**Who it is for**
- A service company that surveys pipelines and farmland and builds its own field equipment.
- Its crews work from a van, often with no clear strip to launch from, and repair their equipment themselves.

**Product**
- A modular VTOL fixed-wing drone: it rises vertically, cruises on its wing and lands vertically.

**Targets**
- Fly at least 25 km on one charge, take-off and landing included.
- Carry 0 to 0.15 kg inside the body. Payload plates are up to 2.5 mm thick, with four M3 holes on a 30.5 mm square.
- Fly with or without payload, with no ballast to change.
- Run on 14.4 V and hover on about 400 W.
- Weigh 1.3 kg ready to fly, without payload.
- Send live pictures from ahead and from the ground below.

**Limits**
- Span at most 1,250 mm and parked length at most 1,000 mm, to suit the van's rack.
- Works from −10 to 35 °C, in dry weather and wind up to 8 m/s.
- Touches down on grass or a mat at up to 0.5 m/s.

**Safety and repair**
- One person beside the aircraft can disable all its motors without opening it.
- Wings and lift motors can be changed with hand tools, without cutting or soldering a wire.

**Making it**
- 50 aircraft a year.
- Mid-priced: cost matters, but less than a lost day in the field.
- The maker is a small 3D-printing workshop. It has no budget for moulds, and no piece that it makes may exceed 320 mm in any direction.

---

**What the flight asks for**

I size for 1.76 kg with payload, because a first mass sum already passes the 1.3 kg target. That is 17.3 N. Three cases govern: hover, a 3 g pull-up on the wing, and a 0.5 m/s touchdown.

**Separate motors for lift and cruise**

A tail-sitter needs the fewest motors, but it hovers with its wing upright. An 8 m/s wind (39 Pa) on 0.138 m² with a drag coefficient of 1.2 pushes with 6.5 N, over a third of the weight.

Tilting lift rotors would save the cruise motor. But a hover propeller of 102 mm pitch must turn at 10,600 rpm just to keep pace with 18 m/s, and tilting joints would enter the load path. A separate pusher of 152 mm pitch keeps pace at 7,100 rpm. So four fixed lift rotors stand on two booms, and a pusher sits at the tail.

The rotors stand 350 mm apart fore and aft. Their 178 mm discs then clear the wing in plan, by 23 mm in front and 13 mm behind.

**Landing without legs**

The pusher's radius is 114 mm, but the body's axis lies only 51 mm above the ground. Fixed legs would have to be over 63 mm long and would drag through the whole cruise. Instead the motor is braked before landing and its blades fold aft. The aircraft lies on its belly and the pusher's bell. Both are round, so it also leans about 7° on to one wing, near the tip. A flat tailplane on the axis would then sit less than 30 mm above the grass, so the tail is a V raised 35°. Two surfaces do the work of elevator and rudder.

**Wing and spars**

The wing has a NACA 4412 section and spans 1,095 mm over the tip caps. With a lift coefficient of 1.2 it stalls near 13 m/s, which leaves room below an 18 m/s cruise.

At 3 g each wing lifts 20.6 N outside the body, centred 262 mm beyond the main spar's inner seat: 5.4 N m. The 8 x 7 mm carbon tube has a section modulus of 20.8 mm³, so it sees 260 MPa. A 6 x 5 mm tube would see 490 MPa, too close to what a thin carbon tube bears in compression. The chosen tube and its seats still need a load test at 3 g.

The spars run through the body and lie loose. Nylon shrinks about 3.1 mm along the 950 mm spar between 20 and −10 °C, and carbon hardly moves, so each end has 3 mm of float.

**Printed shells**

Moulds for some forty different plastic pieces are out at 50 aircraft a year. Foamed filament is lighter, but it is weak between layers, and the closed ribs would need supports. I choose laser-sintered PA12 with 0.8 mm skins and 0.9 mm ribs. It needs no supports, but every hollow needs a way out for powder. The 320 mm limit calls for seams along the body and the wing. Pegs line up the bonded joints between the wing's main sections: a round seat locates, and a slot sets the twist.

**Motors and power**

Hover: the ideal power of 17.3 N through four discs (0.099 m²) is 146 W. At 36% overall efficiency that is about 400 W, or 28 A. With full payload the front rotors carry 56% of the weight, 4.9 N each. Each then needs about 0.08 N m at an estimated 11,000 rpm, against 0.1 N m rated and 0.19 peak. Thrust rises with power to the 2/3, so the 13.5 A that each front motor may draw, against about 8.3 A in that hover, gives 1.4 times its share of the weight.

Cruise: at a lift-to-drag ratio of 8, drag is 2.2 N and takes 39 W at 18 m/s. At 50% efficiency, plus 10 W for electronics, that is 88 W. The pack holds 72 Wh. Using 80% of it, less two minutes of hover, leaves 44 Wh: 30 minutes, or about 32 km.

The pack gives 70 A steadily. The flight controller holds the motors to 54 A and the converters take 3 A, so it sees 57 A. If that hold fails, limits of 20 A for each lift motor and 24 A for the pusher would still allow 107 A, which neither fuse nor cut-out stops. That could overheat the pack and start a fire. So the speed controllers' own limits are set to 13.5 A for each lift motor and 12 A for the pusher, still twice what cruise takes. With the converters that makes 69 A at most.

An XT60 plug is sold for 60 A, and leads of 4 mm² would reach an estimated 200 °C at 70 A, the limit of their PTFE. The pack therefore has an XT90 plug, sold for 90 A, on leads of 6 mm², which reach about 120 °C at 69 A. The pair from the power board to the lift controller carries 54 A at most, and reaches about the same in 4 mm².

**Control surfaces**

Full dynamic pressure at 18 m/s (200 Pa) puts about 0.017 N m on an aileron hinge and 0.034 N m on a ruddervator. A third of the servo's 0.2 N m stall torque gives 0.09 and 0.11 N m there through the linkages at neutral, and at least 0.07 at full throw. Hinges are PET film 0.125 mm thick; over a free width of 3.2 mm, 20° strains it by 0.7%.

**Balance with and without payload**

The neutral point is estimated at y 293.5 to 300 from the nose. Pusher and nylon tail pull the balance aft, so the battery goes as far forward as the dome allows, at y 29 to 109, and two steel plates stay in the nose. Empty, the balance is estimated at y 287. Payload hangs at y 137, so 0.15 kg moves it to (1.61 x 287 + 0.15 x 137) / 1.76 = 274. Both are ahead of the neutral point.

**Modules and their wires**

Each lift motor keeps its own leads and one 11.6 x 5.2 mm plug. The plug passes through motor plate, pod, boom and the wing's 40 x 8 mm rib windows, and is plugged by hand under the wing cover. Bonding the pods to the booms would be lighter, but then neither could be changed alone. Each pod therefore clamps the 15 mm carbon boom with two cross bolts. Loose sleeves stop the bolts after 0.25 mm of squeeze. Printing is too coarse for that grip, so the pod's bore, cross holes and bolt seats are milled.

**Assembly and service**

Body sections are bonded first. The electronics are soldered on a drawer at the bench, which slides in through the nose opening. Tail, spars, wings and booms follow, then the nose, the pack and last the propellers. To take a wing off, the crew lifts the cover (five screws), pulls the plugs, undoes two lock screws and slides the wing off its spars.

Motors, servos, controllers, cameras, pack, carbon tubes and fasteners are bought.

**Check against the brief**

The model that follows lacks the outside isolating plug asked for below, which holds up its release.

- 25 km: to be tested; estimate 32 km.
- Payload plates: met by four blind M3 inserts on 30.5 mm; through a 2.5 mm plate, an M3 x 6 screw still reaches 3.5 mm into them. Flight with 0.15 kg: to be tested.
- No ballast to change: to be tested. The empty margin may be only 5% of the mean chord; if that proves too little, the nose weights must grow.
- 14.4 V: met by four 3.6 V cells in series. 400 W hover: to be tested.
- 1.3 kg: missed. The estimate is 1.62 kg: airframe 0.71, pack 0.31, equipment and nose weights 0.47, wire 0.12, and 0.01 that the XT90 and its thicker leads add, which the other sums leave out. Thin sintered nylon is the price of having no moulds. Saving 0.32 kg would take 45% off the airframe, so a question to the buyer: may it weigh 1.62 kg, and a little more once the isolating plug asked for below is in?
- Two views: met, one at a time, with cameras level and 70° down that share one transmitter. Its range has yet to be measured.
- Span: met, 1,095 mm of 1,250. Parked length: met, 882 mm of 1,000 over the folded blades.
- −10 to 35 °C and 8 m/s wind: to be tested.
- 0.5 m/s touchdown: to be tested. The pusher's bearings take an estimated 70 to 90 N, against a static rating of 225 N. The folded blades clear level ground by only 3 to 4 mm, so grass will touch them. Drop tests must cover the blades and the wing that touches down, and flights the lift-off from that lean.
- Motors disabled from outside: missed. The switch on the wing cover acts through the flight controller, and works only while that does; only the battery plug cuts the power, and that is under the front hatch. An isolating plug in the pack's lead must be within reach from outside, clear of the propellers. The middle of the wing cover is some 155 mm from the lift rotors' discs, but leads for 69 A would have to run there and back past the spars and the flight controller, and let the cover be lifted. The plug's place, that route and its effect on the balance have to be worked out.
- Wings and lift motors changed without cutting wires: met. Screws hold them, and every lead from wing to body has a plug. A lift motor's plug, 5.2 mm thick, comes out once the pod's bolts and sleeves are drawn, as these leave only 5 mm beside them in the boom.
- No piece over 320 mm: met; the longest, the belly hatch, is 279 mm.
- 50 a year at a middle price: not costed. Printing, milling, bought parts and labour must be priced before release. About 210 inserts and screws make assembly slow.

Whether the front motors hold full payload in wind on 13.5 A each is to be tested. So is the XT90's heat at a steady 69 A, as its 90 A may hold only for short loads.

design.py (build123d, millimetres) builds the pieces and their assembly, and ends with product, the parts list, where each made piece names the folder of its shop programs. Its other words: bodies: what moves as one, the first standing still; joins: how the copies of a body hold; joints: a tree, each at 0 in the pose drawn; loops: pins that close a linkage; cables: drawn only; order: each copy with the way it comes from, and how far; show: about six seconds of the product at work; yearly: how many are made in a year; spec: the ratings, loads, sizes and flows of such a product; drives: what moves each axis; tools: tool points with their payload; balances: it walks, flies, swims or balances. Part 1 of 4:

FILE: design.py
"""Modular VTOL fixed-wing drone: four lift rotors on two booms, a pusher behind a V-tail, ailerons and ruddervators.

x runs along the left wing, y aft from the nose tip and z up from the fuselage axis.
"""

import math
from functools import cache
from itertools import pairwise

from build123d import *


AXIS_Z = 51.2  # the fuselage axis over the floor, on which the belly rests
SIDES = (1, -1)  # left, right

# ---- Printed shells: sintered PA12 at its thinnest wall, which is heavier than the usual foamed filament
WALL, RIB = 0.8, 0.9
SEAM, GLUE, PLAY, LEAD_IN = 0.3, 0.1, 0.15, 0.4  # round a hatch; bond line; a side in a push fit; chamfer
GROOVE_W, GROOVE_DEPTH, SCRIBE_DEPTH = 0.8, 0.4, 0.25  # panel lines, over a stringer and in the plain skin
STRINGER, LONGERON = 2, 3.6  # square, behind the panel line on each side; heavier where hatches open top and bottom
LIP_ROOT, SPIGOT, CAP_SPIGOT, FRAME_T, LEDGE, SILL = 2.5, 6, 2, 2, 4, 4
BOSS_D, BOSS_H, RECESS_D = 8, 6, 6.5

# ---- Fasteners
INSERT_L = 4  # heat-set inserts are 1 larger than their thread
CLEARANCE = {2: 2.3, 2.5: 2.8, 3: 3.3}
COARSE = {2.5: 3.1, 3: 3.6}  # ISO 273 coarse, where screws stand far apart in two prints: hatches, wing cover, drawer and saddles
BUTTON_HEAD = {2: (4, 1.6), 2.5: (4.7, 1.4), 3: (5.7, 1.65)}  # ISO 7045 for M2, ISO 7380 above: across, high
SUNK_HEAD_D = 4.5  # ISO 10642 M2
NUT = {2: (4, 1.6), 3: (5.5, 1.5), 5: (8, 4.7)}  # ISO 4032, and the thin ISO 4035 for M3: across flats, high
LOCK_NUT_H = 6.2  # ISO 7040 M5

# ---- Fuselage: a dome, then rows of (y, radius)
DOME_R, DOME_END = 40, 24
HULL = [(34, 40.4), (46, 43.1), (71, 46.4), (100, 48.7), (135, 50.4), (185, 51.2), (230, 50), (265, 47.5), (300, 44.1),
        (351, 38.8), (416, 32.2), (460, 28.4), (510, 24.7), (565, 21.3), (650, 17.4), (745, 15)]
NOSE_END, FRONT_END, CENTRE_END, REAR_END, TAIL_END = 46, 196, 416, 565, 745
NOSE_SCREW_Y, NOSE_SEAT_R, NOSE_SPIGOT = 51, 40.6, 4
FIREWALL_SCREW_Y, FIREWALL_SEAT_R, FIREWALL_T = 737, 12, 3
RADIAL_GRIP, RADIAL_PAD = 1.4, 10
NOSE_PADS, NOSE_LEAD_IN = (RADIAL_PAD, 14, RADIAL_PAD, RADIAL_PAD), 1  # the wide one on top lets the nose on one way round only
FIREWALL_ARM_W, FIREWALL_HUB_D, FIREWALL_WEB = 6.4, 13, 2

# ---- Hatches: first and last y, height of the sill, screws (x, y), thickness under the heads, width of the recesses
FRONT_HATCH = dict(y=(71, 186), z=15, screws=[(40, 82), (45, 176)], grip=10, recess=8)
REAR_HATCH = dict(y=(425.5, 506), z=10, screws=[(23.5, 436), (19, 496)], grip=6, recess=8)
BELLY_HATCH = dict(y=(71, 351), z=-20, screws=[(40, 122), (33.5, 302)], grip=4, recess=RECESS_D)
BOSS_BLEND_L = 12  # the upper hatches' bosses stand out of the skin, and run out into it fore and aft
BELLY_RIBS, BELLY_RIB_DEPTH, TIE_H = (165, 205, 245), 6, 1.6  # tied arches, where it lands and rests
COVER_FRONT = [(41, 206), (41, 213), (50, 222), (62, 233), (75, 238), (93.5, 241)]  # the wing cover's edges (x, y)
COVER_REAR = [(93.5, 320), (75, 320), (64, 324), (45, 342), (23, 364), (14.5, 406)]
COVER_LINE_YS, COVER_SEAT_Z, COVER_GRIP = (248.5, 318.5), 28.2, 1.3
COVER_SCREWS = [(43.5, 221), (-43.5, 221), (40, 336), (-40, 336), (0, 396)]
ROOT_LINE = [(39.5, 218), (32, 243), (26, 268), (22, 295), (20.5, 320), (21, 342), (22.5, 360)]  # where the wing's blend meets the back (x, y)
VENT_Y, VENT_FLANGE, VENT_FRAME, VENT_WINDOW, VENT_TOP = 106.5, (29, 40), (24, 25), (20, 21), 52
VENT_PLINTH, SWITCH_PLINTH_D = (26, 27), 14.5
SWITCH_Y, SWITCH_FLANGE_D, SWITCH_EARS, SWITCH_BOSS_D, SWITCH_D, SWITCH_TOP = 301, 19, 25, 12, 7, 46
SWITCH_L = 14

# ---- Cameras: 19 mm bodies with M12 lenses, on lines from the dome's centre
CAMERA_TILTS = (0, 70)
BEZEL_R, BEZEL_PROUD, LENS_D, GLASS_D, LENS_FACE_R = 11, 0.3, 18, 9.5, 41.6
BEZEL_DOT_TILTS, BEZEL_DOT_X, BEZEL_DOT_D, LENS_NOTCHES = (17, 33, 49), 4.7, 1.2, 12
CAMERA_W, CAMERA_BACK_R, CAMERA_FRONT_R, HOLDER_R, CAMERA_SCREW_R = 19, 16, 26, 32, 21
BRACKET_Y, BRACKET_T, BRACKET_H, BRACKET_SCREW_X = 14, 2, 24, 17.5  # its rear face; the inserts' seats leave 2 of the dome
WEIGHTS, WEIGHT_R, WEIGHT_T, WEIGHT_FOOT, WEIGHT_SLOT_W, WEIGHT_CORNER = 2, 27, 2, 18, 27, 2  # the nose weights straddle the front camera

# ---- Wing: NACA 4412, in rows of (x, leading edge, trailing edge)
WING_Z, WING_FOIL, TRAILING_EDGE = 19, (0.04, 0.12), 0.8  # the chord's height; camber and thickness
WING_BLEND = [(15, 181, 417), (27, 190.5, 405.5), (38, 199, 395), (48, 207, 386), (57, 213.5, 378.5), (66, 218.5, 373.5),
              (75, 221, 371), (85, 223, 370.7)]
WING = [(95, 224.5, 370.5), (150, 231.5, 369.5), (199, 235, 368.5), (349, 244, 365), (499, 251.5, 361)]
ROOT_X, BOOM_IN_X, BOOM_OUT_X, MID_X, TIP_X = (row[0] for row in WING)
# the upturned tip: x, height, lean, leading edge, camber
WING_TIP = [(499, 19, 0, 251.5, 0.04), (510, 21.5, 15, 253.5, 0.035), (521, 27.3, 27, 259.5, 0.024), (532, 35.6, 33, 266, 0.011),
            (542, 44.5, 35, 271, 0)]
WING_RIBS = (249, 295, 410, 470)  # besides those that end each section
MAIN_SPAR = dict(y=263, z=21.4, d=8, bore=7, length=950)
REAR_SPAR = dict(y=318, z=23.3, d=5, bore=3, length=600)
COLLAR_L, SLEEVE_X = 4, 44  # a spar's seat each side of a rib; where its seat in the fuselage begins
SPAR_FLOAT, SPAR_FUNNEL = 3, 1  # room beyond each end, for the print's scatter and for nylon that shrinks 3.1 over the main spar at -10 C; lead-in
PEG_D, PEG_L = 3, 3  # two pegs line up each bonded joint of the wing
PEG_SLOT = 1  # the rear peg's seat is so much longer along the chord, for the prints' scatter of 0.4 either way
PEGS = {BOOM_IN_X: ((246, 21), (330, 23)), BOOM_OUT_X: ((246, 21), (330, 23)), MID_X: ((253, 21), (316, 23))}  # (y, z)
DUCT_Y, DUCT_Z, DUCT_L, DUCT_H = 292, 23.3, 40, 8  # the ribs' cable window, which lets an MR30 plug through
LEAD_YS, SERVO_LEAD_Y, COMPASS_LEAD_YS = (285, 307), 296, (301.5, 309)  # front and rear motor; aileron servo; inboard and behind the servo
LOCK_X, LOCK_YS = 75, (241, 331)
TONGUE_W, TONGUE_Z, TONGUE_X, LOCK_GRIP = 9, (19.4, 24), 69, 1.5
MOTOR_PLUG, SERVO_PLUG, PLUG_L, PLUG_NOSE = (11.6, 5.2), (7.6, 3.4), 9, 5  # MR30 and three-pole servo plugs
PLUG_WALL, PLUG_GRIP = 0.7, 0.05  # a socket's wall, and how much a plug's nose is over size

# ---- Control surfaces
THROW, HINGE_GAP, END_GAP = 20, 2, 1.8
AILERON_X, AILERON_Y, AILERON_Z = (324, 473.5), 330, 22.4
LEAF_W, LEAF_T, LEAF_CORNER, LEAF_SLOT, LEAF_MARGIN = 12, 0.125, 1, 0.5, 2
LEAF_HOLE_D, LEAF_HOLE_Y, LEAF_HOLE_PITCH, LEAF_STOP_W = 2, 3.8, 20, 3  # the epoxy rivets the leaf through two rows of holes
LEAF_FREE = 3.2  # the unglued width between the slots' flared mouths: 0.7% of strain at full throw
HORN_X, HORN_Y, HORN_SEAT_Z = 349, 345, 23.6
HORN_W, HORN_L, HORN_FOOT, HORN_H, HORN_HOLE_H, HORN_EDGE = 5, 6, 8, 22.4, 19.4, 0.6
HORN_TANG = 3
ROD_D, ROD_CHAMFER, ROD_THREAD_L, ROD_ENGAGED = 2, 0.3, 10, 7  # M2 at both ends, which sets the length 2 either way at each
BALL_D, BALL_NECK_D, BALL_L, BALL_PLAY = 4.8, 3, 5, 0.04  # M2 ball links
LINK_EYE_D, LINK_EYE_W, LINK_SHANK_D, LINK_L, LINK_THREAD_L = 7, 2.8, 3.6, 14, 10

# ---- Micro servo: z along its shaft from the bottom of the case, x from the shaft toward the far end
SERVO_L, SERVO_W, SERVO_H, SERVO_BOSS_H, SPLINE_TOP, SPLINE_D, SPLINE_TEETH = 23, 11.5, 22, 26, 30, 3.9, 15
SERVO_MID = (SERVO_L - SERVO_W) / 2
LUG_SPAN, LUG_PITCH, LUG_Z, LUG_T = 32, 27.5, 16, 2
ARM_L, ARM_T, ARM_TOP, ARM_HUB_D = 14, 1.6, 31, 7
WING_SERVO = (319.5, 282, 23.75)
BAY_X, BAY_Y, BAY_SIZE, BAY_SCREWS, BAY_PROUD = 336.7, 288, (53, 36), (46, 28.5), 0.6
BAY_SEAT_Z, BAY_GRIP = 28.6, 2
PAD, PAD_SQUEEZE, SERVO_HEADROOM = (14, 18, 1.5), 0.5, 0.7  # foam that clamps the servo in its cradle; the cover's gap beside it
BAY_PLUG = (314.1, 289, 19.9)  # where the servo's lead plugs in
ARM_SLOT = (6.5, 21)

# ---- V-tail: NACA 0010, in rows of (distance from the axis, leading edge, trailing edge)
DIHEDRAL, TAIL_FOIL = 35, (0, 0.1)
TAIL_BLEND = [(9, 557, 734), (15.5, 564.5, 728), (21.5, 571, 723.5), (28, 578.5, 719), (33, 583, 716.5), (39, 585.5, 715.5)]
TAIL = [TAIL_BLEND[-1], (199, 620.5, 725.5)]
TAIL_ROOT, TAIL_TIP = (row[0] for row in TAIL)
TAIL_RIBS, TAIL_SPAR_YS, TAIL_SPAR_START = (95, 154), (625, 655), 5
TAIL_ROOT_WINDOWS = [(607, (22, 6)), (640, (20, 7)), (673, (26, 4))]  # (y, size)
TAIL_SPAR = dict(d=4, bore=3, length=150)
RUDDER_S, RUDDER_Y, RUDDER_SWEEP = (50.5, 181), 665, 3.5
RUDDER_HORN, RUDDER_SEAT = (17.8, 12), 3.6  # along and behind the hinge; off the panel's middle plane
TAIL_SERVO_SPLINE, TAIL_POCKET_L = (41.5, 537.5), 37
LUG_POST_W, POCKET_WEB = 6, 1.5  # the pockets' floors are open round the posts, for the cooling air

# ---- Booms and motor pods
BOOM_X, BOOM_Z, BOOM_D, BOOM_BORE, ROTOR_YS = 175, 8, 15, 14, (121, 471)
BOOM_Y = sum(ROTOR_YS) / 2
LEAD_HOLE, LEAD_HOLE_Y = (18, 7), 16  # slots in the boom's top, so far from its middle; an MR30 plug lifts through on edge
BOOM_PIN_D, BOOM_PIN_L, BOOM_PIN_Z = 2, 18, -2  # clocks and stops the boom in its saddle
SADDLE_Y, SADDLE_R, SADDLE_HALF, SADDLE_EDGE_Z = (246, 358), 11, 22, 13.8
SADDLE_SCREW_X, SADDLE_SEATS = 11.7, [(255, 15.6), (347, 18.7)]  # (y, height of the pad in the wing)
SADDLE_COLLAR, SADDLE_GRIP, SADDLE_FLANGE = 6, 4, 1.5
SADDLE_FOOT_D, SADDLE_SPOT_D = 5.6, 6.5  # its feet lie free in the wing's spot faces, for the prints' scatter of 0.4 either way
SADDLE_RECESS_D = BUTTON_HEAD[2.5][0] + COARSE[2.5] - 2.5  # a screw's head has as much room as its shank
KEY_W, KEY_YS, KEY_TOP, NOTCH_TOP = 14, [(236, 249), (341, 361)], 20, 24
POD_R, POD_BOX, POD_TOP, POD_COLLAR, POD_BOLT_YS, POD_SEAT_X = 10.9, (22, 38), 12, 32.5, (8.5, 25.5), 9
POD_END, POD_CHAMFER, BULLET_TIP = -19.5, 1.5, -49.5
BULLET = [(-48.5, 3.2), (-44.5, 5.7), (-39.5, 7.7), (-32.5, 9.5), (-25.5, 10.5), (POD_END, POD_R)]  # (y from the motor, radius)
POD_BORE, POD_BOLT_HOLE, POD_STOCK = 15.05, 4.1, 0.4  # bore, cross holes and both seats of each bolt are machined; stock on a face
NUT_POCKET, NUT_POCKET_CORNER = NUT[3][0] + 2 * PLAY, 1  # across flats
POD_SLEEVE, POD_SQUEEZE = (4, 3.1), 0.25  # each bolt draws the collar so far on to the tube, then stops on a loose sleeve that goes right through
POD_SLEEVE_L = 2 * POD_SEAT_X - POD_SQUEEZE
POD_RELIEF, POD_RELIEF_WALL = (12.5, 21.5), 1.4  # the collar is hollow between its bolts
PLATE_T, PLATE_SCREWS, PLATE_CORNER = 4, (15, 28), 3
PLATE_SLOT_W, PLATE_SLOT_END, MOTOR_GRIP = 6.2, -17.5, 3  # the slot lets the motor's plug through; the plate under its screws

# ---- Outrunners, from the mounting face. Stator, bearings
LIFT_MOTOR = dict(d=27.5, bell=(6, 15.5), top=18, shaft=31, holes=(8, 8), stator=(22, 7), stack_z=7.2, hub_h=6, lead=-1, seam=0)
PUSHER_MOTOR = dict(d=33, bell=(7, 24), top=26, shaft=41, holes=(8, 9.5), stator=(28, 12), stack_z=9.5, hub_h=7.5, lead=1, seam=20)
MOTOR_BASE_T, MOTOR_TUBE_D, MOTOR_TEETH, MAGNETS, SPOKES, AIR_GAP, END_RING_T = 3.2, 11, 12, 14, 6, 0.3, 1.5
MOTOR_LEAD_R, MOTOR_LEAD_Z, LEAD_GUARD_W = 8, 2, 7  # the leads leave the base's rim between two arms, toward -y or +y
MOTOR_BEARING = (4, 9, 4)  # 684ZZ
PROP_SHAFT_D, PROP_HUB_D = 5, 13
LIFT_PROP, PUSHER_PROP = (177.8, 101.6), (228.6, 152.4)  # 7 x 4 and 9 x 6 in: across, pitch
BLADE = [(0.04, 0.04), (0.2, 0.07), (0.4, 0.1), (0.6, 0.098), (0.8, 0.075), (0.93, 0.048), (1, 0.018)]  # radius, chord as shares
# The pusher's blades fold aft when it stops, until their tips nearly meet; they then clear the ground at any angle of the shaft
FOLDING_BLADE = [(0.2, 0.06), (0.4, 0.08), (0.6, 0.08), (0.8, 0.065), (0.93, 0.044), (1, 0.018)]
PIVOT_R, PIVOT_Z, PIVOT_D, PIVOT_PLAY, FOLD = 9, 3.3, 2, 0.05, 94
YOKE_W, ROOT_W, ROOT_D, ROOT_NECK = 10, 6, 6.3, 5

# ---- Inside the fuselage
TRAY_Z, TRAY_T, POST_H = -12, 1.6, 4  # the trays' upper face
CELL_D, CELL_L, PACK_CAPS = 22, 71, (2.5, 6.5)  # 21700 cells in their sleeve; the rear cap holds fuse and protection board
BATTERY, BATTERY_Y = (2 * CELL_D, CELL_L + sum(PACK_CAPS), 2 * CELL_D), 69  # as far forward as the dome allows, for the balance
PAYLOAD_Y, PAYLOAD_Z, PAYLOAD_HOLES = 137, -34, 30.5  # it hangs behind the pack on four M3 x 6 screws, through a plate of 2.5 at most
PAYLOAD_BOSS_H, PAYLOAD_HOLE_DEPTH = 8, 6.5  # blind, and deeper than a screw is long
BEAM_W, BEAM_WEB, BEAM_FOOT_Z, BEAM_FLANGE = 6, 2, -19.5, (84, 1.2)  # the beam under the battery's plug has a lower flange
BATTERY_TRAY_W, BATTERY_TRAY_Y, PACK_STOP, PACK_RAIL_H = 53, (26, 125), (24, 3), 4  # stops at both ends; the pack is lifted over the rear one
BATTERY_BEAMS = (58, 88, PAYLOAD_Y - PAYLOAD_HOLES / 2)
STRAP_W, STRAP_T, STRAP_YS = 16, 1, (76, 100)
CLIP_YS, CLIP_Z, CLIP_BORE, CLIP_MOUTH, CLIP_L = (92, 130, 166), 5, 4.4, 1.6, 3  # on both walls; each takes two leads
TRAY_W, BOARD_TRAY_Y, TRAY_RAIL = 58, (148, 340), (1.6, 6)
BOARD_BEAMS = (PAYLOAD_Y + PAYLOAD_HOLES / 2, 213, sum(LEAD_YS) / 2)  # ahead of the power board, behind it, and between the motors' sockets
BOARD_Z, BOARD_T = TRAY_Z + POST_H, 1.6
POWER_BOARD, POWER_BOARD_Y, POWER_HOLES, BOARD_CORNER = (54, 48), 182, (46, 40), 3
XT90, XT90_PITCH, XT90_Y, XT90_PLUG_L = (21, 20, 10.6), 10.9, 164.5, 14  # the socket's body, its pins' spacing; it stands upright in the front hatch's opening
XT90_PADS, LIFT_PADS, PUSHER_PADS, PAD_HOLES = (XT90_PITCH / 2, XT90_Y), (13.5, 201), (4.5, 201), (4.5, 3.75, 3.75)
SUPPLY_SOCKET, RAIL_SOCKET = (19.5, 193), (-21.5, 192.5)  # 5 V for the electronics, and for the servos
STACK_Y, STACK_HOLES, STACK_SPACER = 296, 30.5, 8
GROMMET_D, GROMMET_WAIST_D, GROMMET_H = 6, 4, 2  # each flange
LIFT_ESC, LIFT_ESC_TAB = (44, 44), (9, 270)
LIFT_SOCKET_X, LIFT_SOCKET_Z, HOLDER_H = 30, 0.5, 6  # the motors' sockets stand beside the stack, with their backs at that height
TRAY_SCREW_XS = (25.5, 25.5, LIFT_SOCKET_X)  # two on each beam
AUTOPILOT, SERVO_HEADER_H = (36, 54), 6
SIGNAL_PITCH, SIGNAL_PLUG_T, SIGNAL_PLUG_L, RAIL_PLUG = 1.25, 2.6, 3, (8, 5)
PUSHER_ESC, PUSHER_ESC_X, FIN_H, VIDEO, VIDEO_X, COOLED_Y = (22, 36, 8), 8, 3, (22, 30, 7), -16, 236  # side by side in the air from the vent
TIE_W, TIE_T, TIE_Y = 2.5, 1, 238
GPS, GPS_Y, GPS_SHELF_Z, GPS_LEAD_Y, GPS_CLIP_ANGLE = (18, 18, 7), 66, 36.2, 69.5, 140
RECEIVER, RECEIVER_Y, RADIO_X, RADIO_SHELF_Z = (12, 18, 4), 452, 7, -4
COMPASS, COMPASS_AT = (12, 12, 3), (-9, 30, -1.5)  # in the right wing's tip, from the nose of its cap: 360 from the nearest motor lead
PUSHER_PLUG, PUSHER_PLUG_L = (16, 6), 12
CORE_D, FEED_D, PACK_LEAD_D = 1.9, 3.4, 3.9  # the motors' 16 AWG, the feeds' 4 mm2 and the pack's 6 mm2, in PTFE for 200 C
MOTOR_AMPS, PUSHER_AMPS, CONVERTER_AMPS = 54, 12, 3  # from the pack at most: all five motors, the pusher alone, both 5 V converters


# ======== Features that many pieces share

BASE = (Align.CENTER, Align.CENTER, Align.MIN)
CUT = Mode.SUBTRACT
ORIGIN = [Pos(0, 0, 0)]
FOIL_STEPS = 14  # points on each side of an aerofoil
FAR = 80  # a tool that reaches this far from the axis passes through everything


def sin(angle):
    return math.sin(math.radians(angle))


def cos(angle):
    return math.cos(math.radians(angle))


def about(middle, size):
    return middle - size / 2, middle + size / 2


def grown(span, by):
    return min(span) - by, max(span) + by


def facing(point, way, across=None):
    """A place whose z points the given way."""
    return Location(Plane(origin=point, x_dir=across, z_dir=way))


def corners(size, z=0, x=0, y=0):
    return [Pos(x + i * size[0] / 2, y + j * size[1] / 2, z) for i in SIDES for j in SIDES]


def block(x, y, z, mode=Mode.ADD):
    with Locations((min(x), min(y), min(z))):
        Box(*(max(span) - min(span) for span in (x, y, z)), align=Align.MIN, mode=mode)


def posts(places, d, z0, z1, mode=Mode.ADD):
    with Locations(*places), Locations((0, 0, z0)):
        Cylinder(d / 2, z1 - z0, align=BASE, mode=mode)


def funnels(places, d, size=LEAD_IN, mode=Mode.ADD):
    """The lead-in at the mouth of a bore that runs down from each place."""
    with Locations(*places), Locations((0, 0, -size)):
        Cone(d / 2, d / 2 + size, size, align=BASE, mode=mode)


def flares(places, spar):
    """A flared mouth on a spar's seat, which runs down from each place."""
    r = spar["d"] / 2 + PLAY
    with Locations(*places):
        Cone(r + RIB, r + RIB + SPAR_FUNNEL, 2 * SPAR_FUNNEL, align=BASE)
        Cone(r, r + SPAR_FUNNEL, 2 * SPAR_FUNNEL, align=BASE, mode=CUT)


def insert_holes(places, thread=3, depth=BOSS_H + 1, mode=Mode.ADD):
    """A heat-set insert's seat under each place, and room for the screw's tip."""
    posts(places, thread + 1, -INSERT_L - 0.5, 0, mode)
    posts(places, CLEARANCE[thread], -depth, 0, mode)


def screw_holes(places, grip, recess=RECESS_D, hole=CLEARANCE[3], reach=15, mode=Mode.ADD):
    """A counterbored hole over each place."""
    posts(places, hole, -1, grip, mode)
    posts(places, recess, grip, grip + reach, mode)


def sunk_holes(places, grip):
    """For countersunk M2 screws whose heads end so far over each place."""
    posts(places, CLEARANCE[2], -1, grip)
    posts(places, SUNK_HEAD_D, grip, grip + 3)
    with Locations(*places), Locations((0, 0, grip + 1 - SUNK_HEAD_D / 2)):
        Cone(1, SUNK_HEAD_D / 2, SUNK_HEAD_D / 2 - 1, align=BASE)


def mirrored(left):
    with BuildPart() as piece:
        add(mirror(left, Plane.YZ, mode=Mode.PRIVATE))
    return piece.part


# ======== The fuselage's skin


@cache
def hull_curve():
    dome = [(y, math.sqrt(y * (2 * DOME_R - y))) for y in range(DOME_END - 12, DOME_END + 1, 4)]
    rows = dome + HULL
    return Edge.make_spline([Vector(r, y) for y, r in rows], parameters=[y for y, _ in rows]).geom_adaptor()


def radius(y, depth=0):
    """Of the fuselage at y, so deep under its skin."""
    curve = hull_curve()
    return curve.Value(y).X() - depth * math.hypot(1, curve.DN(y, 1).X())


def stations(y0, y1, step):
    count = max(round((y1 - y0) / step), 3)
    return [y0 + (y1 - y0) * k / count for k in range(count + 1)]


@cache
def hull(y0, y1, depth=0):
    """The solid fuselage between two stations, so deep under its skin."""
    with BuildPart() as body:
        with BuildSketch():
            with BuildLine():
                side = Spline([(radius(y, depth), y) for y in stations(max(y0, DOME_END), y1, 6 if y0 < NOSE_END else 12)])
                if y0 < DOME_END:
                    dome = RadiusArc(side @ 0, (0, depth), DOME_R - depth)
                    Polyline(side @ 1, (0, y1), dome @ 1)
                else:
                    Polyline(side @ 1, (0, y1), (0, y0), side @ 0)
            make_face()
        revolve(axis=Axis.Y)
    return body.part


def side_strips(y, z, width, level=0):
    """Strips along both sides between two heights, reaching so far in from where the skin is at the level."""
    with BuildSketch(Plane.XY.offset(min(z))) as plan:
        with BuildLine():
            edge = Spline([(math.sqrt(radius(at) ** 2 - level**2) - width, at) for at in stations(*y, 12)])
            Polyline(edge @ 1, (FAR, y[1]), (FAR, y[0]), edge @ 0)
        make_face()
        mirror(about=Plane.YZ)
    extrude(plan.sketch, max(z) - min(z), dir=(0, 0, 1))


def stringers(y0, y1, size=STRINGER):
    side_strips((y0, y1), about(0, size), size)


def panel_lines(y0, y1):
    side_strips((y0, y1), about(0, GROOVE_W), GROOVE_DEPTH)


def back_strip(y, width=GROOVE_W, depth=SCRIBE_DEPTH, up=1):
    """Along the fuselage's back or keel, so deep under its skin: the panel line, or the stringer behind it."""
    with BuildPart() as strip:
        block(about(0, width), y, (0, up * FAR))
        add(hull(*grown(y, 1), depth), mode=CUT)
    return strip.part


def frame(y, thick, depth):
    """A ring rib, so deep under the skin."""
    with BuildSketch(Plane.XZ.offset(-y)) as ring:
        Circle(FAR)
        Circle(radius(y, depth), mode=CUT)
    extrude(ring.sketch, thick / 2, both=True)


def lip(y, length, above=None, side=None, under=WALL, thick=WALL):
    """A ring that grows from the wall at y and runs on under its neighbour; as a hatch's ledge, only the arch beyond a height."""
    way = math.copysign(1, length)
    outside, inside = under + GLUE, under + GLUE + thick
    r = lambda at, depth: (radius(min(y, at) if above is None and y < FRONT_END else at, depth), at)
    side = side or math.copysign(1, above or 1)
    arch = 180 if above is None else math.degrees(math.acos(side * above / radius(y, inside)))
    start = side * 90 - arch
    with BuildSketch(Plane((0, 0, 0), (cos(start), 0, sin(start)), (-sin(start), 0, cos(start)))) as section:
        root, end = y - way * LIP_ROOT, y + length
        outline = [r(root, WALL / 2), r(y - way * SEAM, WALL / 2), r(y - way * SEAM, outside), r(end - way * LEAD_IN, outside),
                   r(end, outside + LEAD_IN / 2), r(end, inside + GLUE), r(root, inside)]
        Polygon(outline[:: int(-way)], align=None)
    revolve(section.sketch, Axis((0, 0, 0), (0, -1, 0)), 2 * arch)


def key_notches(y):
    """In the outer half of a spigot, for the next section's stringers."""
    block((-FAR, FAR), (y + SPIGOT / 2 - SEAM, y + SPIGOT + 1), about(0, STRINGER + 2 * PLAY), CUT)


def hatch_seats(hatch, y=(0, TAIL_END)):
    up = math.copysign(1, hatch["z"])
    return [facing((side * x, at, hatch["z"]), (0, 0, up)) for x, at in hatch["screws"] if y[0] < at < y[1] for side in SIDES]


def wall_lugs(places, z0, z1, d=BOSS_D):
    """A boss at each place, drawn out sideways to the wall."""
    posts(places, d, z0, z1)
    for place in places:
        (x, y, z), up = place.position, place.z_axis.direction.Z
        block((x, math.copysign(FAR, x)), about(y, d), (z + up * z0, z + up * z1))


def sills(hatch, y):
    """What a hatch lies on, in the section between two stations."""
    z, up = hatch["z"], math.copysign(1, hatch["z"])
    side_strips((max(hatch["y"][0] - 1, y[0]), min(hatch["y"][1] + 1, y[1])), (z - up * RIB, z), SILL, z)
    wall_lugs(hatch_seats(hatch, y), -BOSS_H, 0)


def opening(hatch, y):
    block((-FAR, FAR), hatch["y"], (hatch["z"], math.copysign(FAR, hatch["z"])))
    insert_holes(hatch_seats(hatch, y))


def ledges(hatch, y=(0, TAIL_END)):
    for at, way in zip(hatch["y"], SIDES):
        if y[0] < at < y[1]:
            lip(at, way * LEDGE, math.copysign(abs(hatch["z"]) + 2, hatch["z"]))


def beams(ys):
    """Cross members under a tray."""
    for y in ys:
        block((-FAR, FAR), about(y, BEAM_W), (TRAY_Z - TRAY_T - RIB, TRAY_Z - TRAY_T))
        block((-FAR, FAR), about(y, BEAM_WEB), (BEAM_FOOT_Z, TRAY_Z - TRAY_T))


def clip_place(y, angle, way, under=WALL):
    """On the inside of the wall: x points outward, and z along the lead."""
    r = radius(y, under + CLIP_BORE / 2 + RIB - LEAD_IN)
    return facing((r * cos(angle), y, r * sin(angle)), way, (cos(angle), 0, sin(angle)))


def clips(places):
    """Open rings, into which leads are pressed from the side."""
    with BuildSketch(*places) as ring:
        Circle(CLIP_BORE / 2 + RIB)
        Rectangle(CLIP_BORE / 2 + RIB, CLIP_BORE, align=(Align.MIN, Align.CENTER))
        Circle(CLIP_BORE / 2, mode=CUT)
        Rectangle(CLIP_BORE, CLIP_MOUTH, align=(Align.MAX, Align.CENTER), mode=CUT)
    extrude(ring.sketch, CLIP_L / 2, both=True)


def radial_seats(y, r, angles):
    return [facing((r * cos(a), y, r * sin(a)), (cos(a), 0, sin(a)), (0, 1, 0)) for a in angles]


def radial_blocks(places, along, width, out, mode=Mode.ADD):
    with Locations(*places):
        block(along, about(0, width), out, mode)


def radial_ramp(place, width, outline):
    """A block across a radial seat, from its outline (along, out)."""
    with BuildSketch(Plane(place * facing((0, 0, 0), (0, -1, 0), (1, 0, 0)))) as section:
        Polygon(outline, align=None)
    extrude(section.sketch, width / 2, both=True)


NOSE_SEATS = radial_seats(NOSE_SCREW_Y, NOSE_SEAT_R, (0, 90, 180, 270))
FIREWALL_SEATS = radial_seats(FIREWALL_SCREW_Y, FIREWALL_SEAT_R, (0, 180, 270))
COVER_SEATS = [Pos(x, y, COVER_SEAT_Z) for x, y in COVER_SCREWS]
LOCK_SEATS = {side: [Pos(side * LOCK_X, y, TONGUE_Z[1]) for y in LOCK_YS] for side in SIDES}
PAYLOAD_SEATS = [place * Rot(180, 0, 0) for place in corners((PAYLOAD_HOLES, PAYLOAD_HOLES), TRAY_Z - TRAY_T - PAYLOAD_BOSS_H, y=PAYLOAD_Y)]
TRAY_SEATS = [Pos(side * x, y, TRAY_Z - TRAY_T) for x, y in zip(TRAY_SCREW_XS, BOARD_BEAMS) for side in SIDES]
WALL_CLIPS = {side: [clip_place(y, 90 - side * math.degrees(math.acos(CLIP_Z / radius(y, LONGERON))), (0, 1, 0)) for y in CLIP_YS] for side in SIDES}
GPS_CLIP = clip_place(GPS_LEAD_Y, GPS_CLIP_ANGLE, (-sin(GPS_CLIP_ANGLE), 0, cos(GPS_CLIP_ANGLE)), 2 * (WALL + GLUE))  # under the hatch's ledge
LIFT_SOCKETS = [facing((side * LIFT_SOCKET_X, y, LIFT_SOCKET_Z + PLUG_L), (0, 0, 1), (0, side, 0)) for y in LEAD_YS for side in SIDES]
POWER_SEATS = corners(POWER_HOLES, BOARD_Z, y=POWER_BOARD_Y)
STACK_SEATS = corners((STACK_HOLES, STACK_HOLES), BOARD_Z, y=STACK_Y)
BRACKET_SEATS = [facing((side * BRACKET_SCREW_X, BRACKET_Y - BRACKET_T, 0), (0, 1, 0)) for side in SIDES]
CAMERAS = [facing((0, DOME_R, 0), (0, -cos(tilt), -sin(tilt)), (1, 0, 0)) for tilt in CAMERA_TILTS]
CAMERA_SEATS = [camera * facing((side * CAMERA_W / 2, 0, CAMERA_SCREW_R), (side, 0, 0)) for side in SIDES for camera in CAMERAS]


# ======== The skin of wing and tail


def foil_point(t, chord, foil, depth=0):
    """On a NACA four-digit section, so deep under its skin: t runs from -1 at the lower trailing edge over the nose to 1."""

    def skin(t):
        u, (camber, thickness) = t * t, foil
        half = 5 * thickness * (0.2969 * abs(t) - 0.126 * u - 0.3516 * u**2 + 0.2843 * u**3 - 0.1036 * u**4)
        mean = camber * (1 - ((u - 0.4) / (0.4 if u < 0.4 else 0.6)) ** 2)
        return Vector(u * chord, mean * chord + math.copysign(half * chord + u * TRAILING_EDGE / 2, t))

    along = (skin(t + 0.01) - skin(t - 0.01)).normalized()
    return skin(t) + Vector(along.Y, -along.X) * depth


def foil_end(chord, foil, depth):
    """Where the room inside a section runs out."""
    t = 1
    while depth > 0 and foil_point(t, chord, foil, depth).Y - foil_point(-t, chord, foil, depth).Y < 1:
        t -= 0.001
    return t


def aerofoil(x, lead, trail, z, foil, depth=0, lean=0):
    chord = trail - lead
    end = foil_end(chord, foil, depth)
    points = [foil_point(end * k / FOIL_STEPS, chord, foil, depth) for k in range(-FOIL_STEPS, FOIL_STEPS + 1)]
    outline = Edge.make_spline(points, parameters=list(range(len(points))))
    return Plane((x, lead, z), (0, 1, 0), (cos(lean), 0, sin(lean))) * Face(Wire([outline, Edge.make_line(points[-1], points[0])]))


def lofted(sections):
    with BuildPart() as body:
        loft(sections)
    return body.part


def row_at(rows, x):
    a, b = next((a, b) for a, b in pairwise(rows) if x <= b[0] or b is rows[-1])
    return [p + (q - p) * (x - a[0]) / (b[0] - a[0]) for p, q in zip(a, b)]


@cache
def wing(x0, x1, depth=0):
    return lofted([aerofoil(*row_at(WING, x), WING_Z, WING_FOIL, depth) for x in (x0, x1)])


@cache
def wing_blend(depth=0):
    with BuildPart() as body:
        loft([aerofoil(*row, WING_Z, WING_FOIL, depth) for row in WING_BLEND + WING[:1]])
        if not depth:
            with BuildPart(mode=CUT):  # the panel line through the lock screws
                x, lead, trail = row_at(WING_BLEND, LOCK_X)
                block(about(x, GROOVE_W), (lead - 5, trail - 10), (0, FAR))
                extrude(aerofoil(x, lead, trail, WING_Z, WING_FOIL, SCRIBE_DEPTH), GROOVE_W, both=True, mode=CUT)
    return body.part


@cache
def centre_skin(depth=0):
    """The fuselage between its seams at the wing, with both wing roots."""
    root = wing_blend(depth * 1.2)  # thicker, for the sweep
    with BuildPart() as body:
        add([hull(FRONT_END - 20, CENTRE_END + 8, depth), root, mirrored(root)])
        block(grown((ROOT_X, -ROOT_X), 1), (FRONT_END, CENTRE_END), (-FAR, FAR), Mode.INTERSECT)
    return body.part


@cache
def tail(depth=0):
    """A tail panel laid flat: x is the distance from the axis."""
    return lofted([aerofoil(*row, 0, TAIL_FOIL, depth) for row in TAIL])


@cache
def tail_blend(depth=0):
    return lofted([aerofoil(*row, 0, TAIL_FOIL, depth) for row in TAIL_BLEND])


def end_cap(chord, foil, depth):
    """The round end of a symmetric section, x outward from its chord."""
    end = foil_end(chord, foil, depth)
    points = [Vector(depth, 0), *(foil_point(end * k / FOIL_STEPS, chord, foil, depth) for k in range(1, FOIL_STEPS + 1))]
    with BuildPart() as cap:
        with BuildSketch(Plane.YZ):
            with BuildLine():
                add(Edge.make_spline(points, parameters=list(range(len(points)))))
                Polyline(points[-1], (points[-1].X, 0), points[0])
            make_face()
        revolve(axis=Axis.Y, revolution_arc=180)
    return cap.part


def spanwise(y, z, x=0):
    return facing((x, y, z), (1, 0, 0), (0, 1, 0))


def leaning(side, angle):
    """Turns x outward on that side, and so far up."""
    return Rot(0, -90 + side * (90 - angle), 0)


def tail_frame(side):
    """Where a flat tail panel lies on the fuselage."""
    return leaning(side, DIHEDRAL)


def on_side(side, place):
    """A place of the left side, or its mirror image, for a piece that is symmetric about its own XZ plane."""
    plane, flip = Plane(place), lambda v: Vector(side * v.X, v.Y, v.Z)
    return facing(flip(plane.origin), flip(plane.z_dir), flip(plane.x_dir))


# A hinge line has x along it and y aft. Horns and servo arms have z along their holes and stand up along x.
AILERON_HINGE = Pos(AILERON_X[0], AILERON_Y, AILERON_Z)
RUDDER_HINGE = Pos(RUDDER_S[0], RUDDER_Y, 0) * Rot(0, 0, RUDDER_SWEEP)
UPRIGHT = facing((0, 0, 0), (1, 0, 0), (0, 0, 1))
AILERON_HORN = Pos(HORN_X, HORN_Y, HORN_SEAT_Z) * UPRIGHT
RUDDER_HORN_SEAT = RUDDER_HINGE * Pos(*RUDDER_HORN, RUDDER_SEAT) * UPRIGHT
AILERON_ARM = Pos(*WING_SERVO) * UPRIGHT
RUDDER_ARM = Pos(*TAIL_SERVO_SPLINE, 0) * Rot(0, 0, RUDDER_SWEEP) * Pos(-SPLINE_TOP, 0, 0) * UPRIGHT
AILERON_SERVO = AILERON_ARM * Rot(0, 0, -90)
RUDDER_SERVO = tail_frame(1) * RUDDER_ARM * Rot(0, 0, 90)
BAY_SEATS = corners(BAY_SCREWS, BAY_SEAT_Z, BAY_X, BAY_Y)
SERVO_PAD = Pos(WING_SERVO[0] + PAD[0] / 2 + 1, WING_SERVO[1] + SERVO_MID, WING_SERVO[2] + SERVO_W / 2 - PAD_SQUEEZE)
BAY_JOINT = facing(BAY_PLUG, (0, -1, 0), (1, 0, 0))
SERVO_LUGS = [Pos(SERVO_MID + way * LUG_PITCH / 2, 0, LUG_Z) for way in SIDES]


# ======== Fuselage


def bezel_zone(r):
    """A band of half-width r from one lens to the other, as seen from the dome's centre."""
    with BuildPart() as zone:
        posts(CAMERAS, 2 * r, DOME_R / 2, DOME_R + 6)
        with BuildSketch(Plane.YZ):
            tilts = (CAMERA_TILTS[0], sum(CAMERA_TILTS) / 2, CAMERA_TILTS[1])
            fan = [(DOME_R - reach * cos(a), -reach * sin(a)) for reach, way in ((DOME_R / 2, 1), (DOME_R + 6, -1)) for a in tilts[::way]]
            Polygon(fan[::-1], align=None)
        extrude(amount=r - 0.01, both=True)
    return zone.part


def make_nose():
    with BuildPart() as piece:
        add(hull(0, NOSE_END))
        with BuildPart(mode=CUT):
            add(hull(0, NOSE_END, WALL))
            with BuildPart(mode=CUT):  # bezel's ledge, bosses for the bracket, roots of the lugs
                add(bezel_zone(BEZEL_R + 2))
                add(hull(0, NOSE_END, 2), mode=CUT)
                posts(BRACKET_SEATS, BOSS_D, -DOME_R, 0)
                radial_blocks(NOSE_SEATS, (-9, 0), BOSS_D, (-5, 5))
                posts([facing((0, DOME_END, 0), (0, 1, 0))], 2 * DOME_R, -0.8, 0.8)
            posts([facing((0, DOME_END, 0), (0, 1, 0))], 2 * radius(DOME_END, 2.5), -1, 1)
        with BuildPart():  # spigot with four lugs
            lip(NOSE_END, NOSE_SPIGOT)
            root, tip = NOSE_END - NOSE_SCREW_Y, 4.5
            for seat, pad in zip(NOSE_SEATS, NOSE_PADS):
                radial_blocks([seat], (root, 5), pad + 2 * PLAY, (-2, 5), CUT)
                radial_ramp(seat, BOSS_D, [(root - 1, -5), (tip, -5), (tip, -NOSE_LEAD_IN), (tip - NOSE_LEAD_IN, 0), (root - 1, 0)])
        with BuildPart(mode=CUT):
            add(bezel_zone(BEZEL_R + PLAY))
            add(hull(0, NOSE_END, WALL + 2 * GLUE), mode=CUT)
            add(bezel_zone(LENS_D / 2 + 0.6))
        with BuildPart(mode=CUT):
            with BuildSketch():
                with Locations((radius(DOME_END), DOME_END)):
                    Rectangle(2 * GROOVE_DEPTH + 0.2, GROOVE_W)
            revolve(axis=Axis.Y)
            panel_lines(DOME_END, NOSE_END + GLUE / 2)
            insert_holes(NOSE_SEATS)
            insert_holes(BRACKET_SEATS, depth=5)
    return piece.part


def make_bezel():
    with BuildPart() as piece:
        add(hull(0, NOSE_END, -BEZEL_PROUD))
        add(hull(0, NOSE_END, WALL + GLUE), mode=CUT)
        add(bezel_zone(BEZEL_R), mode=Mode.INTERSECT)
        posts(CAMERAS, LENS_D + 2 * PLAY, DOME_R / 2, DOME_R + 6, CUT)
        dots = [facing((0, DOME_R, 0), (side * BEZEL_DOT_X / DOME_R, -cos(a), -sin(a))) for a in BEZEL_DOT_TILTS for side in SIDES]
        posts(dots, BEZEL_DOT_D, DOME_R + BEZEL_PROUD - GROOVE_DEPTH, DOME_R + 2, CUT)
    return piece.part


def make_camera_bracket():
    """A bridge that screws to the nose, and two cheeks for the cameras' side screws, which are cut back round the pack."""
    (y0, z0), (y1, z1) = ((DOME_R - CAMERA_SCREW_R * cos(a), -CAMERA_SCREW_R * sin(a)) for a in CAMERA_TILTS)
    front, top, eye = BRACKET_Y - BRACKET_T, BRACKET_H / 2, 4
    with BuildPart() as piece:
        with BuildSketch(Plane.XZ.offset(-BRACKET_Y)):
            SlotCenterToCenter(2 * BRACKET_SCREW_X, BOSS_D)
            Rectangle(CAMERA_W + 2 * BRACKET_T, BRACKET_H)
            Circle(CAMERA_W / 2 - 2, mode=CUT)
        extrude(amount=BRACKET_T)
        for x in (CAMERA_W / 2, -CAMERA_W / 2 - BRACKET_T):
            with BuildSketch(Plane.YZ.offset(x)):
                Polygon((front, -top), (y1 - eye, z1 - eye), (y1 + eye, z1 - eye), (y1 + eye, z1 + eye), (BATTERY_TRAY_Y[0] + 1, z1 + eye),
                        (y0 + eye, z0 + eye), (front, top), align=None)
            extrude(amount=BRACKET_T)
        posts(CAMERA_SEATS, CLEARANCE[2], 0, BRACKET_T, CUT)
        posts(BRACKET_SEATS, CLEARANCE[3], 0, BRACKET_T, CUT)
    return piece.part

def make_nose_weight():
    """Two steel horseshoes under the bracket's screws balance the tail; they stay in with every payload."""
    with BuildPart() as piece:
        with BuildSketch() as outline:
            Circle(WEIGHT_R)
            with Locations((0, -WEIGHT_FOOT)):
                Rectangle(2 * WEIGHT_R, WEIGHT_R, align=(Align.CENTER, Align.MAX), mode=CUT)
            with Locations((0, BRACKET_H / 2 + SEAM)):
                Rectangle(WEIGHT_SLOT_W, 2 * WEIGHT_R, align=(Align.CENTER, Align.MAX), mode=CUT)
            fillet(outline.vertices().filter_by(lambda corner: abs(corner.Y) > WEIGHT_CORNER), WEIGHT_CORNER)
            with GridLocations(2 * BRACKET_SCREW_X, 0, 2, 1):
                Circle(CLEARANCE[3] / 2, mode=CUT)
        extrude(amount=WEIGHT_T)
    return piece.part


def make_front_fuselage():
    y = (NOSE_END, FRONT_END)
    with BuildPart() as piece:
        add(hull(*y))
        with BuildPart(mode=CUT):
            add(hull(*y, WALL))
            with BuildPart(mode=CUT):
                stringers(NOSE_SCREW_Y + 5, FRONT_END, LONGERON)
                mouth = NOSE_END - NOSE_SCREW_Y
                for seat, pad in zip(NOSE_SEATS, NOSE_PADS):
                    radial_ramp(seat, pad, [(mouth - 1, PLAY + NOSE_LEAD_IN + 1), (mouth + NOSE_LEAD_IN, PLAY), (5, PLAY), (5, 8), (mouth - 1, 8)])
                sills(FRONT_HATCH, y)
                sills(BELLY_HATCH, y)
                beams((*BATTERY_BEAMS, BOARD_BEAMS[0]))
                block((-FAR, FAR), (GPS_Y - GPS[1] / 2, FRONT_HATCH["y"][0] - LIP_ROOT - 1), (GPS_SHELF_Z - RIB, GPS_SHELF_Z))
        with BuildPart(mode=CUT):
            opening(FRONT_HATCH, y)
            opening(BELLY_HATCH, y)
            screw_holes(NOSE_SEATS, RADIAL_GRIP, RECESS_D + 0.5)
            panel_lines(*grown(y, 1))
        with BuildPart():  # the payload's bosses and the flange under the drawer's front screws hang into the belly hatch
            foot, (width, thick) = TRAY_Z - TRAY_T - PAYLOAD_BOSS_H, BEAM_FLANGE
            block(about(0, width), about(BOARD_BEAMS[0], BEAM_WEB), (foot, BEAM_FOOT_Z))
            block(about(0, width), about(BOARD_BEAMS[0], BEAM_W), (foot, foot + thick))
            posts(TRAY_SEATS[:2] + PAYLOAD_SEATS, BOSS_D, -PAYLOAD_BOSS_H, 0)
        insert_holes(PAYLOAD_SEATS + TRAY_SEATS[:2], depth=PAYLOAD_HOLE_DEPTH, mode=CUT)
        with BuildPart():
            lip(FRONT_END, SPIGOT, BELLY_HATCH["z"] + 2, side=1, under=FRAME_T, thick=FRAME_T)  # also a frame; the next section's sills clock it
            ledges(FRONT_HATCH)
            ledges(BELLY_HATCH, y)
            block(about(0, GPS[0]), (GPS_Y - 4, GPS_Y + GPS[1] / 2), (GPS_SHELF_Z - RIB, GPS_SHELF_Z))
        clips([*WALL_CLIPS[1], *WALL_CLIPS[-1], GPS_CLIP])
    return piece.part


def boss_blends(hatch):
    """Wedges that run from each boss into the skin, ahead of it and behind."""
    top, r = hatch["z"] + hatch["grip"], hatch["recess"] / 2 - LEAD_IN
    with BuildPart() as blends:
        with BuildSketch(Plane.XY.offset(hatch["z"] + SEAM)):
            for x, y in hatch["screws"]:
                fore, aft = ((math.sqrt(radius(at) ** 2 - top**2) - SEAM, at) for at in about(y, BOSS_BLEND_L))
                Polygon(fore, (x + r * cos(40), y - r * sin(40)), (x + r * cos(40), y + r * sin(40)), aft, (x - r, y), align=None)
            mirror(about=Plane.YZ)
        extrude(amount=hatch["grip"] - SEAM, dir=(0, 0, 1))
        add(hull(*hatch["y"], WALL / 2), mode=CUT)
    return blends.part


def hatch_shell(hatch, ribs=(), lined=False):
    """The skin beyond a sill, with a flange along each side and a boss at each screw."""
    y, z, up, seats = grown(hatch["y"], -SEAM), hatch["z"], math.copysign(1, hatch["z"]), hatch_seats(hatch)
    with BuildPart() as piece:
        add(hull(*y))
        with BuildPart(mode=CUT):
            add(hull(*y, WALL))
            with BuildPart(mode=CUT):
                for at in ribs:
                    frame(at, FRAME_T, BELLY_RIB_DEPTH)
                    block((-FAR, FAR), about(at, FRAME_T), (z, z + up * (SEAM + TIE_H)))
                if lined:
                    add(back_strip(grown(y, -LEDGE - SEAM), STRINGER, WALL + GROOVE_DEPTH))
                side_strips(grown(y, -LEDGE - SEAM), (z, z + up * (SEAM + WALL)), SILL - 0.5, z)
                wall_lugs(seats, 0, 20, hatch["recess"] + 2 * WALL)
        block((-FAR, FAR), grown(y, 1), (z + up * SEAM, -up * FAR), CUT)
        posts(seats, hatch["recess"] - 0.4, 0, hatch["grip"])
        if up > 0:
            add(boss_blends(hatch))
        with BuildPart(mode=CUT):
            screw_holes(seats, hatch["grip"], hatch["recess"], COARSE[3], reach=25)
            if lined:
                add(back_strip(hatch["y"]))
    return piece.part


def make_front_hatch():
    with BuildPart() as piece:
        add(hatch_shell(FRONT_HATCH))
        block(about(0, VENT_FRAME[0] + 2 * PLAY), about(VENT_Y, VENT_FRAME[1] + 2 * PLAY), (0, FAR), CUT)
    return piece.part


def make_rear_hatch():
    return hatch_shell(REAR_HATCH, lined=True)


def make_belly_hatch():
    return hatch_shell(BELLY_HATCH, BELLY_RIBS)


def skin_patch(plan, y, thick=WALL):
    """A flange of that plan, lying on the fuselage's back."""
    with BuildPart() as patch:
        extrude(plan, FAR)
        add(hull(*y, -thick - GLUE / 2), mode=Mode.INTERSECT)
        add(hull(*y, -GLUE / 2), mode=CUT)
    return patch.part


def make_vent():
    floor = radius(VENT_Y) - 4
    with BuildSketch() as flange:
        with Locations((0, VENT_Y)):
            RectangleRounded(*VENT_FLANGE, 4)
    with BuildSketch(Plane((0, VENT_Y, 0))) as plinth:
        RectangleRounded(*VENT_PLINTH, 2)
    with BuildPart() as piece:
        add(skin_patch(flange.sketch, about(VENT_Y, VENT_FLANGE[1] + 4)))
        add(skin_patch(plinth.sketch, about(VENT_Y, VENT_FLANGE[1] + 4), 2 * WALL))
        with BuildSketch(Plane((0, VENT_Y, floor))):
            RectangleRounded(*VENT_FRAME, 1)
        extrude(amount=VENT_TOP - floor)
        chamfer(piece.faces().sort_by(Axis.Z)[-1].edges(), 0.5)
        block(about(0, VENT_WINDOW[0]), about(VENT_Y, VENT_WINDOW[1]), (0, FAR), CUT)
        with Locations(Pos(0, VENT_Y, VENT_TOP - 2.2) * Rot(-30, 0, 0)):  # the louvre leads the air down and aft
            Box(VENT_WINDOW[0] + 1, 4.5, 1)
    return piece.part


def cover_zone(margin, z):
    """The plan of the wing cover, so much wider all round, from a height upward."""
    points = [Vector(p) for p in ((0, COVER_FRONT[0][1]), *COVER_FRONT, *COVER_REAR, (0, COVER_REAR[-1][1]))]
    normals = [(b - a).normalized().cross(Vector(0, 0, 1)) for a, b in pairwise(points)]
    edge = [p + (m + n) * (margin / (1 + m.dot(n))) for p, (m, n) in zip(points[1:], pairwise(normals))]
    with BuildSketch(Plane.XY.offset(z)) as plan:
        with BuildLine():
            front, rear = Spline(edge[1 : len(COVER_FRONT)]), Spline(edge[len(COVER_FRONT) : -1])
            Polyline((0, edge[0].Y), edge[0], front @ 0)
            Line(front @ 1, rear @ 0)
            Polyline(rear @ 1, edge[-1], (0, edge[-1].Y))
            mirror(about=Plane.YZ)
        make_face()
    with BuildPart() as zone:
        extrude(plan.sketch, FAR, dir=(0, 0, 1))
    return zone.part


def make_centre_fuselage():
    y = (FRONT_END, CENTRE_END)
    (_, cover_front), (_, cover_rear) = COVER_FRONT[0], COVER_REAR[-1]
    with BuildPart() as piece:
        add(centre_skin())
        with BuildPart(mode=CUT):
            add(centre_skin(WALL))
            with BuildPart(mode=CUT):
                block(grown((ROOT_X, -ROOT_X), 1), (cover_front, cover_rear), (COVER_SEAT_Z - RIB, FAR))  # the cover's ledge
                add(cover_zone(-3, COVER_SEAT_Z - 2), mode=CUT)
                posts(COVER_SEATS, BOSS_D, -BOSS_H + 1, 0)
                for seat in COVER_SEATS[2:4]:
                    x, at, z = seat.position
                    block(about(x, 4), (at, at + 12), (z - 3, z))
                block((-FAR / 4, FAR / 4), (COVER_SCREWS[-1][1] - 2, cover_rear), (COVER_SEAT_Z - RIB, COVER_SEAT_Z))
                with BuildPart():  # a heavy socket for the front fuselage, and a frame behind it
                    block((-FAR, FAR), (FRONT_END, FRONT_END + SPIGOT + 1), (-FAR, FAR))
                    add(hull(FRONT_END - 20, FRONT_END + 20, FRAME_T), mode=CUT)
                frame(FRONT_END + SPIGOT + SEAM + LONGERON / 2, LONGERON, LONGERON)
                stringers(FRONT_END + SPIGOT + 1, BELLY_HATCH["y"][1], LONGERON)
                stringers(BELLY_HATCH["y"][1] - 1, CENTRE_END)
                sills(BELLY_HATCH, y)
                beams(BOARD_BEAMS[1:])
                posts(TRAY_SEATS[2:], BOSS_D, -BOSS_H, 0)
                for side in SIDES:
                    block((side * (ROOT_X - 2.5), side * 2 * ROOT_X), y, (COVER_SEAT_Z - RIB, FAR))
                    block((side * (ROOT_X - 1.2), side * 2 * ROOT_X), y, (0, FAR))  # root rib
                    for spar in (MAIN_SPAR, REAR_SPAR):
                        posts([on_side(side, spanwise(spar["y"], spar["z"]))], spar["d"] + 2 * (PLAY + RIB), SLEEVE_X, ROOT_X)
                        block((side * (SLEEVE_X + 2), side * ROOT_X), about(spar["y"], 1.2), (WING_Z - 5, spar["z"]))
                        flares([facing((side * SLEEVE_X, spar["y"], spar["z"]), (-side, 0, 0))], spar)
                    for at in LOCK_YS:
                        block((side * (TONGUE_X - 1.2), side * ROOT_X), about(at, TONGUE_W + 2.2), (TONGUE_Z[0] - 1.1, TONGUE_Z[1] + 1.1))
                    posts(LOCK_SEATS[side], RECESS_D + 2 * WALL, 0, 10)
        with BuildPart(mode=CUT):
            add(cover_zone(0, COVER_SEAT_Z))
            opening(BELLY_HATCH, y)
            insert_holes(COVER_SEATS + TRAY_SEATS[2:])
            panel_lines(*grown(y, 1))
            for spar in (MAIN_SPAR, REAR_SPAR):
                posts([spanwise(spar["y"], spar["z"])], spar["d"] + 2 * PLAY, -ROOT_X - 1, ROOT_X + 1)
                funnels([on_side(side, spanwise(spar["y"], spar["z"], ROOT_X + 0.01)) for side in SIDES], spar["d"] + 2 * PLAY, 2 * LEAD_IN)
            for side in SIDES:
                duct((side * (ROOT_X - 3), side * (ROOT_X + 1)))
                screw_holes(LOCK_SEATS[side], LOCK_GRIP)
                for at in LOCK_YS:
                    block((side * (TONGUE_X - SEAM), side * 2 * ROOT_X), about(at, TONGUE_W + 2 * PLAY), (TONGUE_Z[0] - 2 * PLAY, TONGUE_Z[1]))
                    posts([on_side(side, spanwise(at, sum(TONGUE_Z) / 2, TONGUE_X))], 4, -3, 0)
                for at in (COVER_FRONT[2][1] + 8, COVER_REAR[2][1] + 20):  # powder holes
                    posts([on_side(side, spanwise(at, WING_Z + 2.5, ROOT_X))], 4, -3, 1)
        with BuildPart():
            lip(CENTRE_END, SPIGOT, thick=FRAME_T)
            key_notches(CENTRE_END)
            ledges(BELLY_HATCH, y)
            lip(cover_front, LEDGE - 1, COVER_SEAT_Z + 4)
    return piece.part


def root_lines(width, depth):
    """Along the wing's blends, so deep under the skin: the panel lines, or the stringers behind them."""
    with BuildPart() as lines:
        with BuildSketch(Plane.XY.offset(COVER_SEAT_Z)):
            with BuildLine():
                edges = [Spline([(x + way * width / 2, y) for x, y in ROOT_LINE]) for way in SIDES]
                for end in (0, 1):
                    Line(edges[0] @ end, edges[1] @ end)
            make_face()
            mirror(about=Plane.YZ)
        extrude(amount=FAR, dir=(0, 0, 1))
        add(centre_skin(depth), mode=CUT)
    return lines.part


def make_wing_cover():
    with BuildPart() as piece:
        add(centre_skin())
        with BuildPart(mode=CUT):
            add(centre_skin(WALL))
            with BuildPart(mode=CUT):
                posts(COVER_SEATS, RECESS_D + 2 * WALL, -1, 20)
                add(root_lines(STRINGER, WALL + GROOVE_DEPTH))
        add(cover_zone(-SEAM, COVER_SEAT_Z), mode=Mode.INTERSECT)
        add(root_lines(GROOVE_W, SCRIBE_DEPTH), mode=CUT)
        with BuildPart(mode=CUT):
            screw_holes(COVER_SEATS, COVER_GRIP, hole=COARSE[3])
            posts(LOCK_SEATS[1] + LOCK_SEATS[-1], RECESS_D + SEAM, 0, 20)
            posts([Pos(0, SWITCH_Y)], SWITCH_BOSS_D + 2 * PLAY, 0, FAR)
    return piece.part


def make_switch_mount():
    with BuildSketch() as flange:
        with Locations((0, SWITCH_Y)):
            Circle(SWITCH_FLANGE_D / 2)
            SlotOverall(SWITCH_EARS, 4, rotation=90)
    with BuildSketch(Plane((0, SWITCH_Y, 0))) as plinth:
        Circle(SWITCH_PLINTH_D / 2)
    with BuildPart() as piece:
        add(skin_patch(flange.sketch, about(SWITCH_Y, SWITCH_EARS + 4)))
        add(skin_patch(plinth.sketch, about(SWITCH_Y, SWITCH_EARS + 4), 2 * WALL))
        posts([Pos(0, SWITCH_Y, SWITCH_TOP)], SWITCH_BOSS_D, -6, 0)
        with BuildPart(mode=CUT):
            posts([Pos(0, SWITCH_Y)], SWITCH_D + 2 * GLUE, 0, FAR)
            funnels([Pos(0, SWITCH_Y, SWITCH_TOP)], SWITCH_D + 2 * GLUE)
    return piece.part


def make_rear_fuselage():
    y = (CENTRE_END, REAR_END)
    servos = [on_side(side, RUDDER_SERVO) for side in SIDES]
    pocket_floor = LUG_Z - 5.5
    with BuildPart() as piece:
        add(hull(*y))
        with BuildPart(mode=CUT):
            add(hull(*y, WALL))
            with BuildPart(mode=CUT):
                block((-FAR, FAR), about(RECEIVER_Y, RECEIVER[1] - 4), (RADIO_SHELF_Z - RIB, RADIO_SHELF_Z))
                stringers(CENTRE_END + SPIGOT / 2, REAR_END)
                add(back_strip((REAR_HATCH["y"][1], REAR_END), STRINGER, WALL + GROOVE_DEPTH))
                add(back_strip((CENTRE_END + SPIGOT + SEAM, REAR_END), STRINGER, WALL + GROOVE_DEPTH, -1))
                sills(REAR_HATCH, y)
                with Locations(*servos):
                    block(about(SERVO_MID, TAIL_POCKET_L + 2 * RIB), about(0, SERVO_W + 2 * (SEAM + RIB)), (pocket_floor - 2.5, LUG_Z))
        with BuildPart(mode=CUT):
            opening(REAR_HATCH, y)
            panel_lines(*grown(y, 1))
            add([back_strip(grown(y, 1), up=up) for up in SIDES])
            with Locations(*servos):
                block(about(SERVO_MID, TAIL_POCKET_L), about(0, SERVO_W + 2 * SEAM), (pocket_floor, LUG_Z + 1))
            with BuildPart():  # the cooling air leaves round the posts
                with Locations(*servos):
                    block(about(SERVO_MID, TAIL_POCKET_L), about(0, SERVO_W + 2 * SEAM), (pocket_floor - 3, pocket_floor))
                    block(about(SERVO_MID, SERVO_L + 2 * (PLAY + POCKET_WEB)), about(0, 2 * SERVO_W), (0, LUG_Z), CUT)
                    block(about(SERVO_MID, TAIL_POCKET_L), about(0, POCKET_WEB), (0, LUG_Z), CUT)
        with BuildPart():
            lip(REAR_END, SPIGOT)
            key_notches(REAR_END)
            ledges(REAR_HATCH)
            with Locations(*servos):  # posts under the servos' lugs
                block(about(SERVO_MID, LUG_SPAN), about(0, LUG_POST_W), (pocket_floor - 1, LUG_Z))
        with BuildPart(mode=CUT):
            with Locations(*servos):
                block(about(SERVO_MID, SERVO_L + 2 * PLAY), about(0, SERVO_W + 2 * PLAY), (0, LUG_Z + 1))
            posts([servo * lug for servo in servos for lug in SERVO_LUGS], 1.7, -6, 0)
    return piece.part


def tail_window(x, mode=Mode.ADD):
    """Through a tail rib, between the spars."""
    with BuildSketch(Plane.YZ.offset(min(x))) as window:
        with Locations((sum(TAIL_SPAR_YS) / 2 + 1, 0)):
            SlotOverall(18, 5.5)
    extrude(window.sketch, max(x) - min(x), mode=mode)
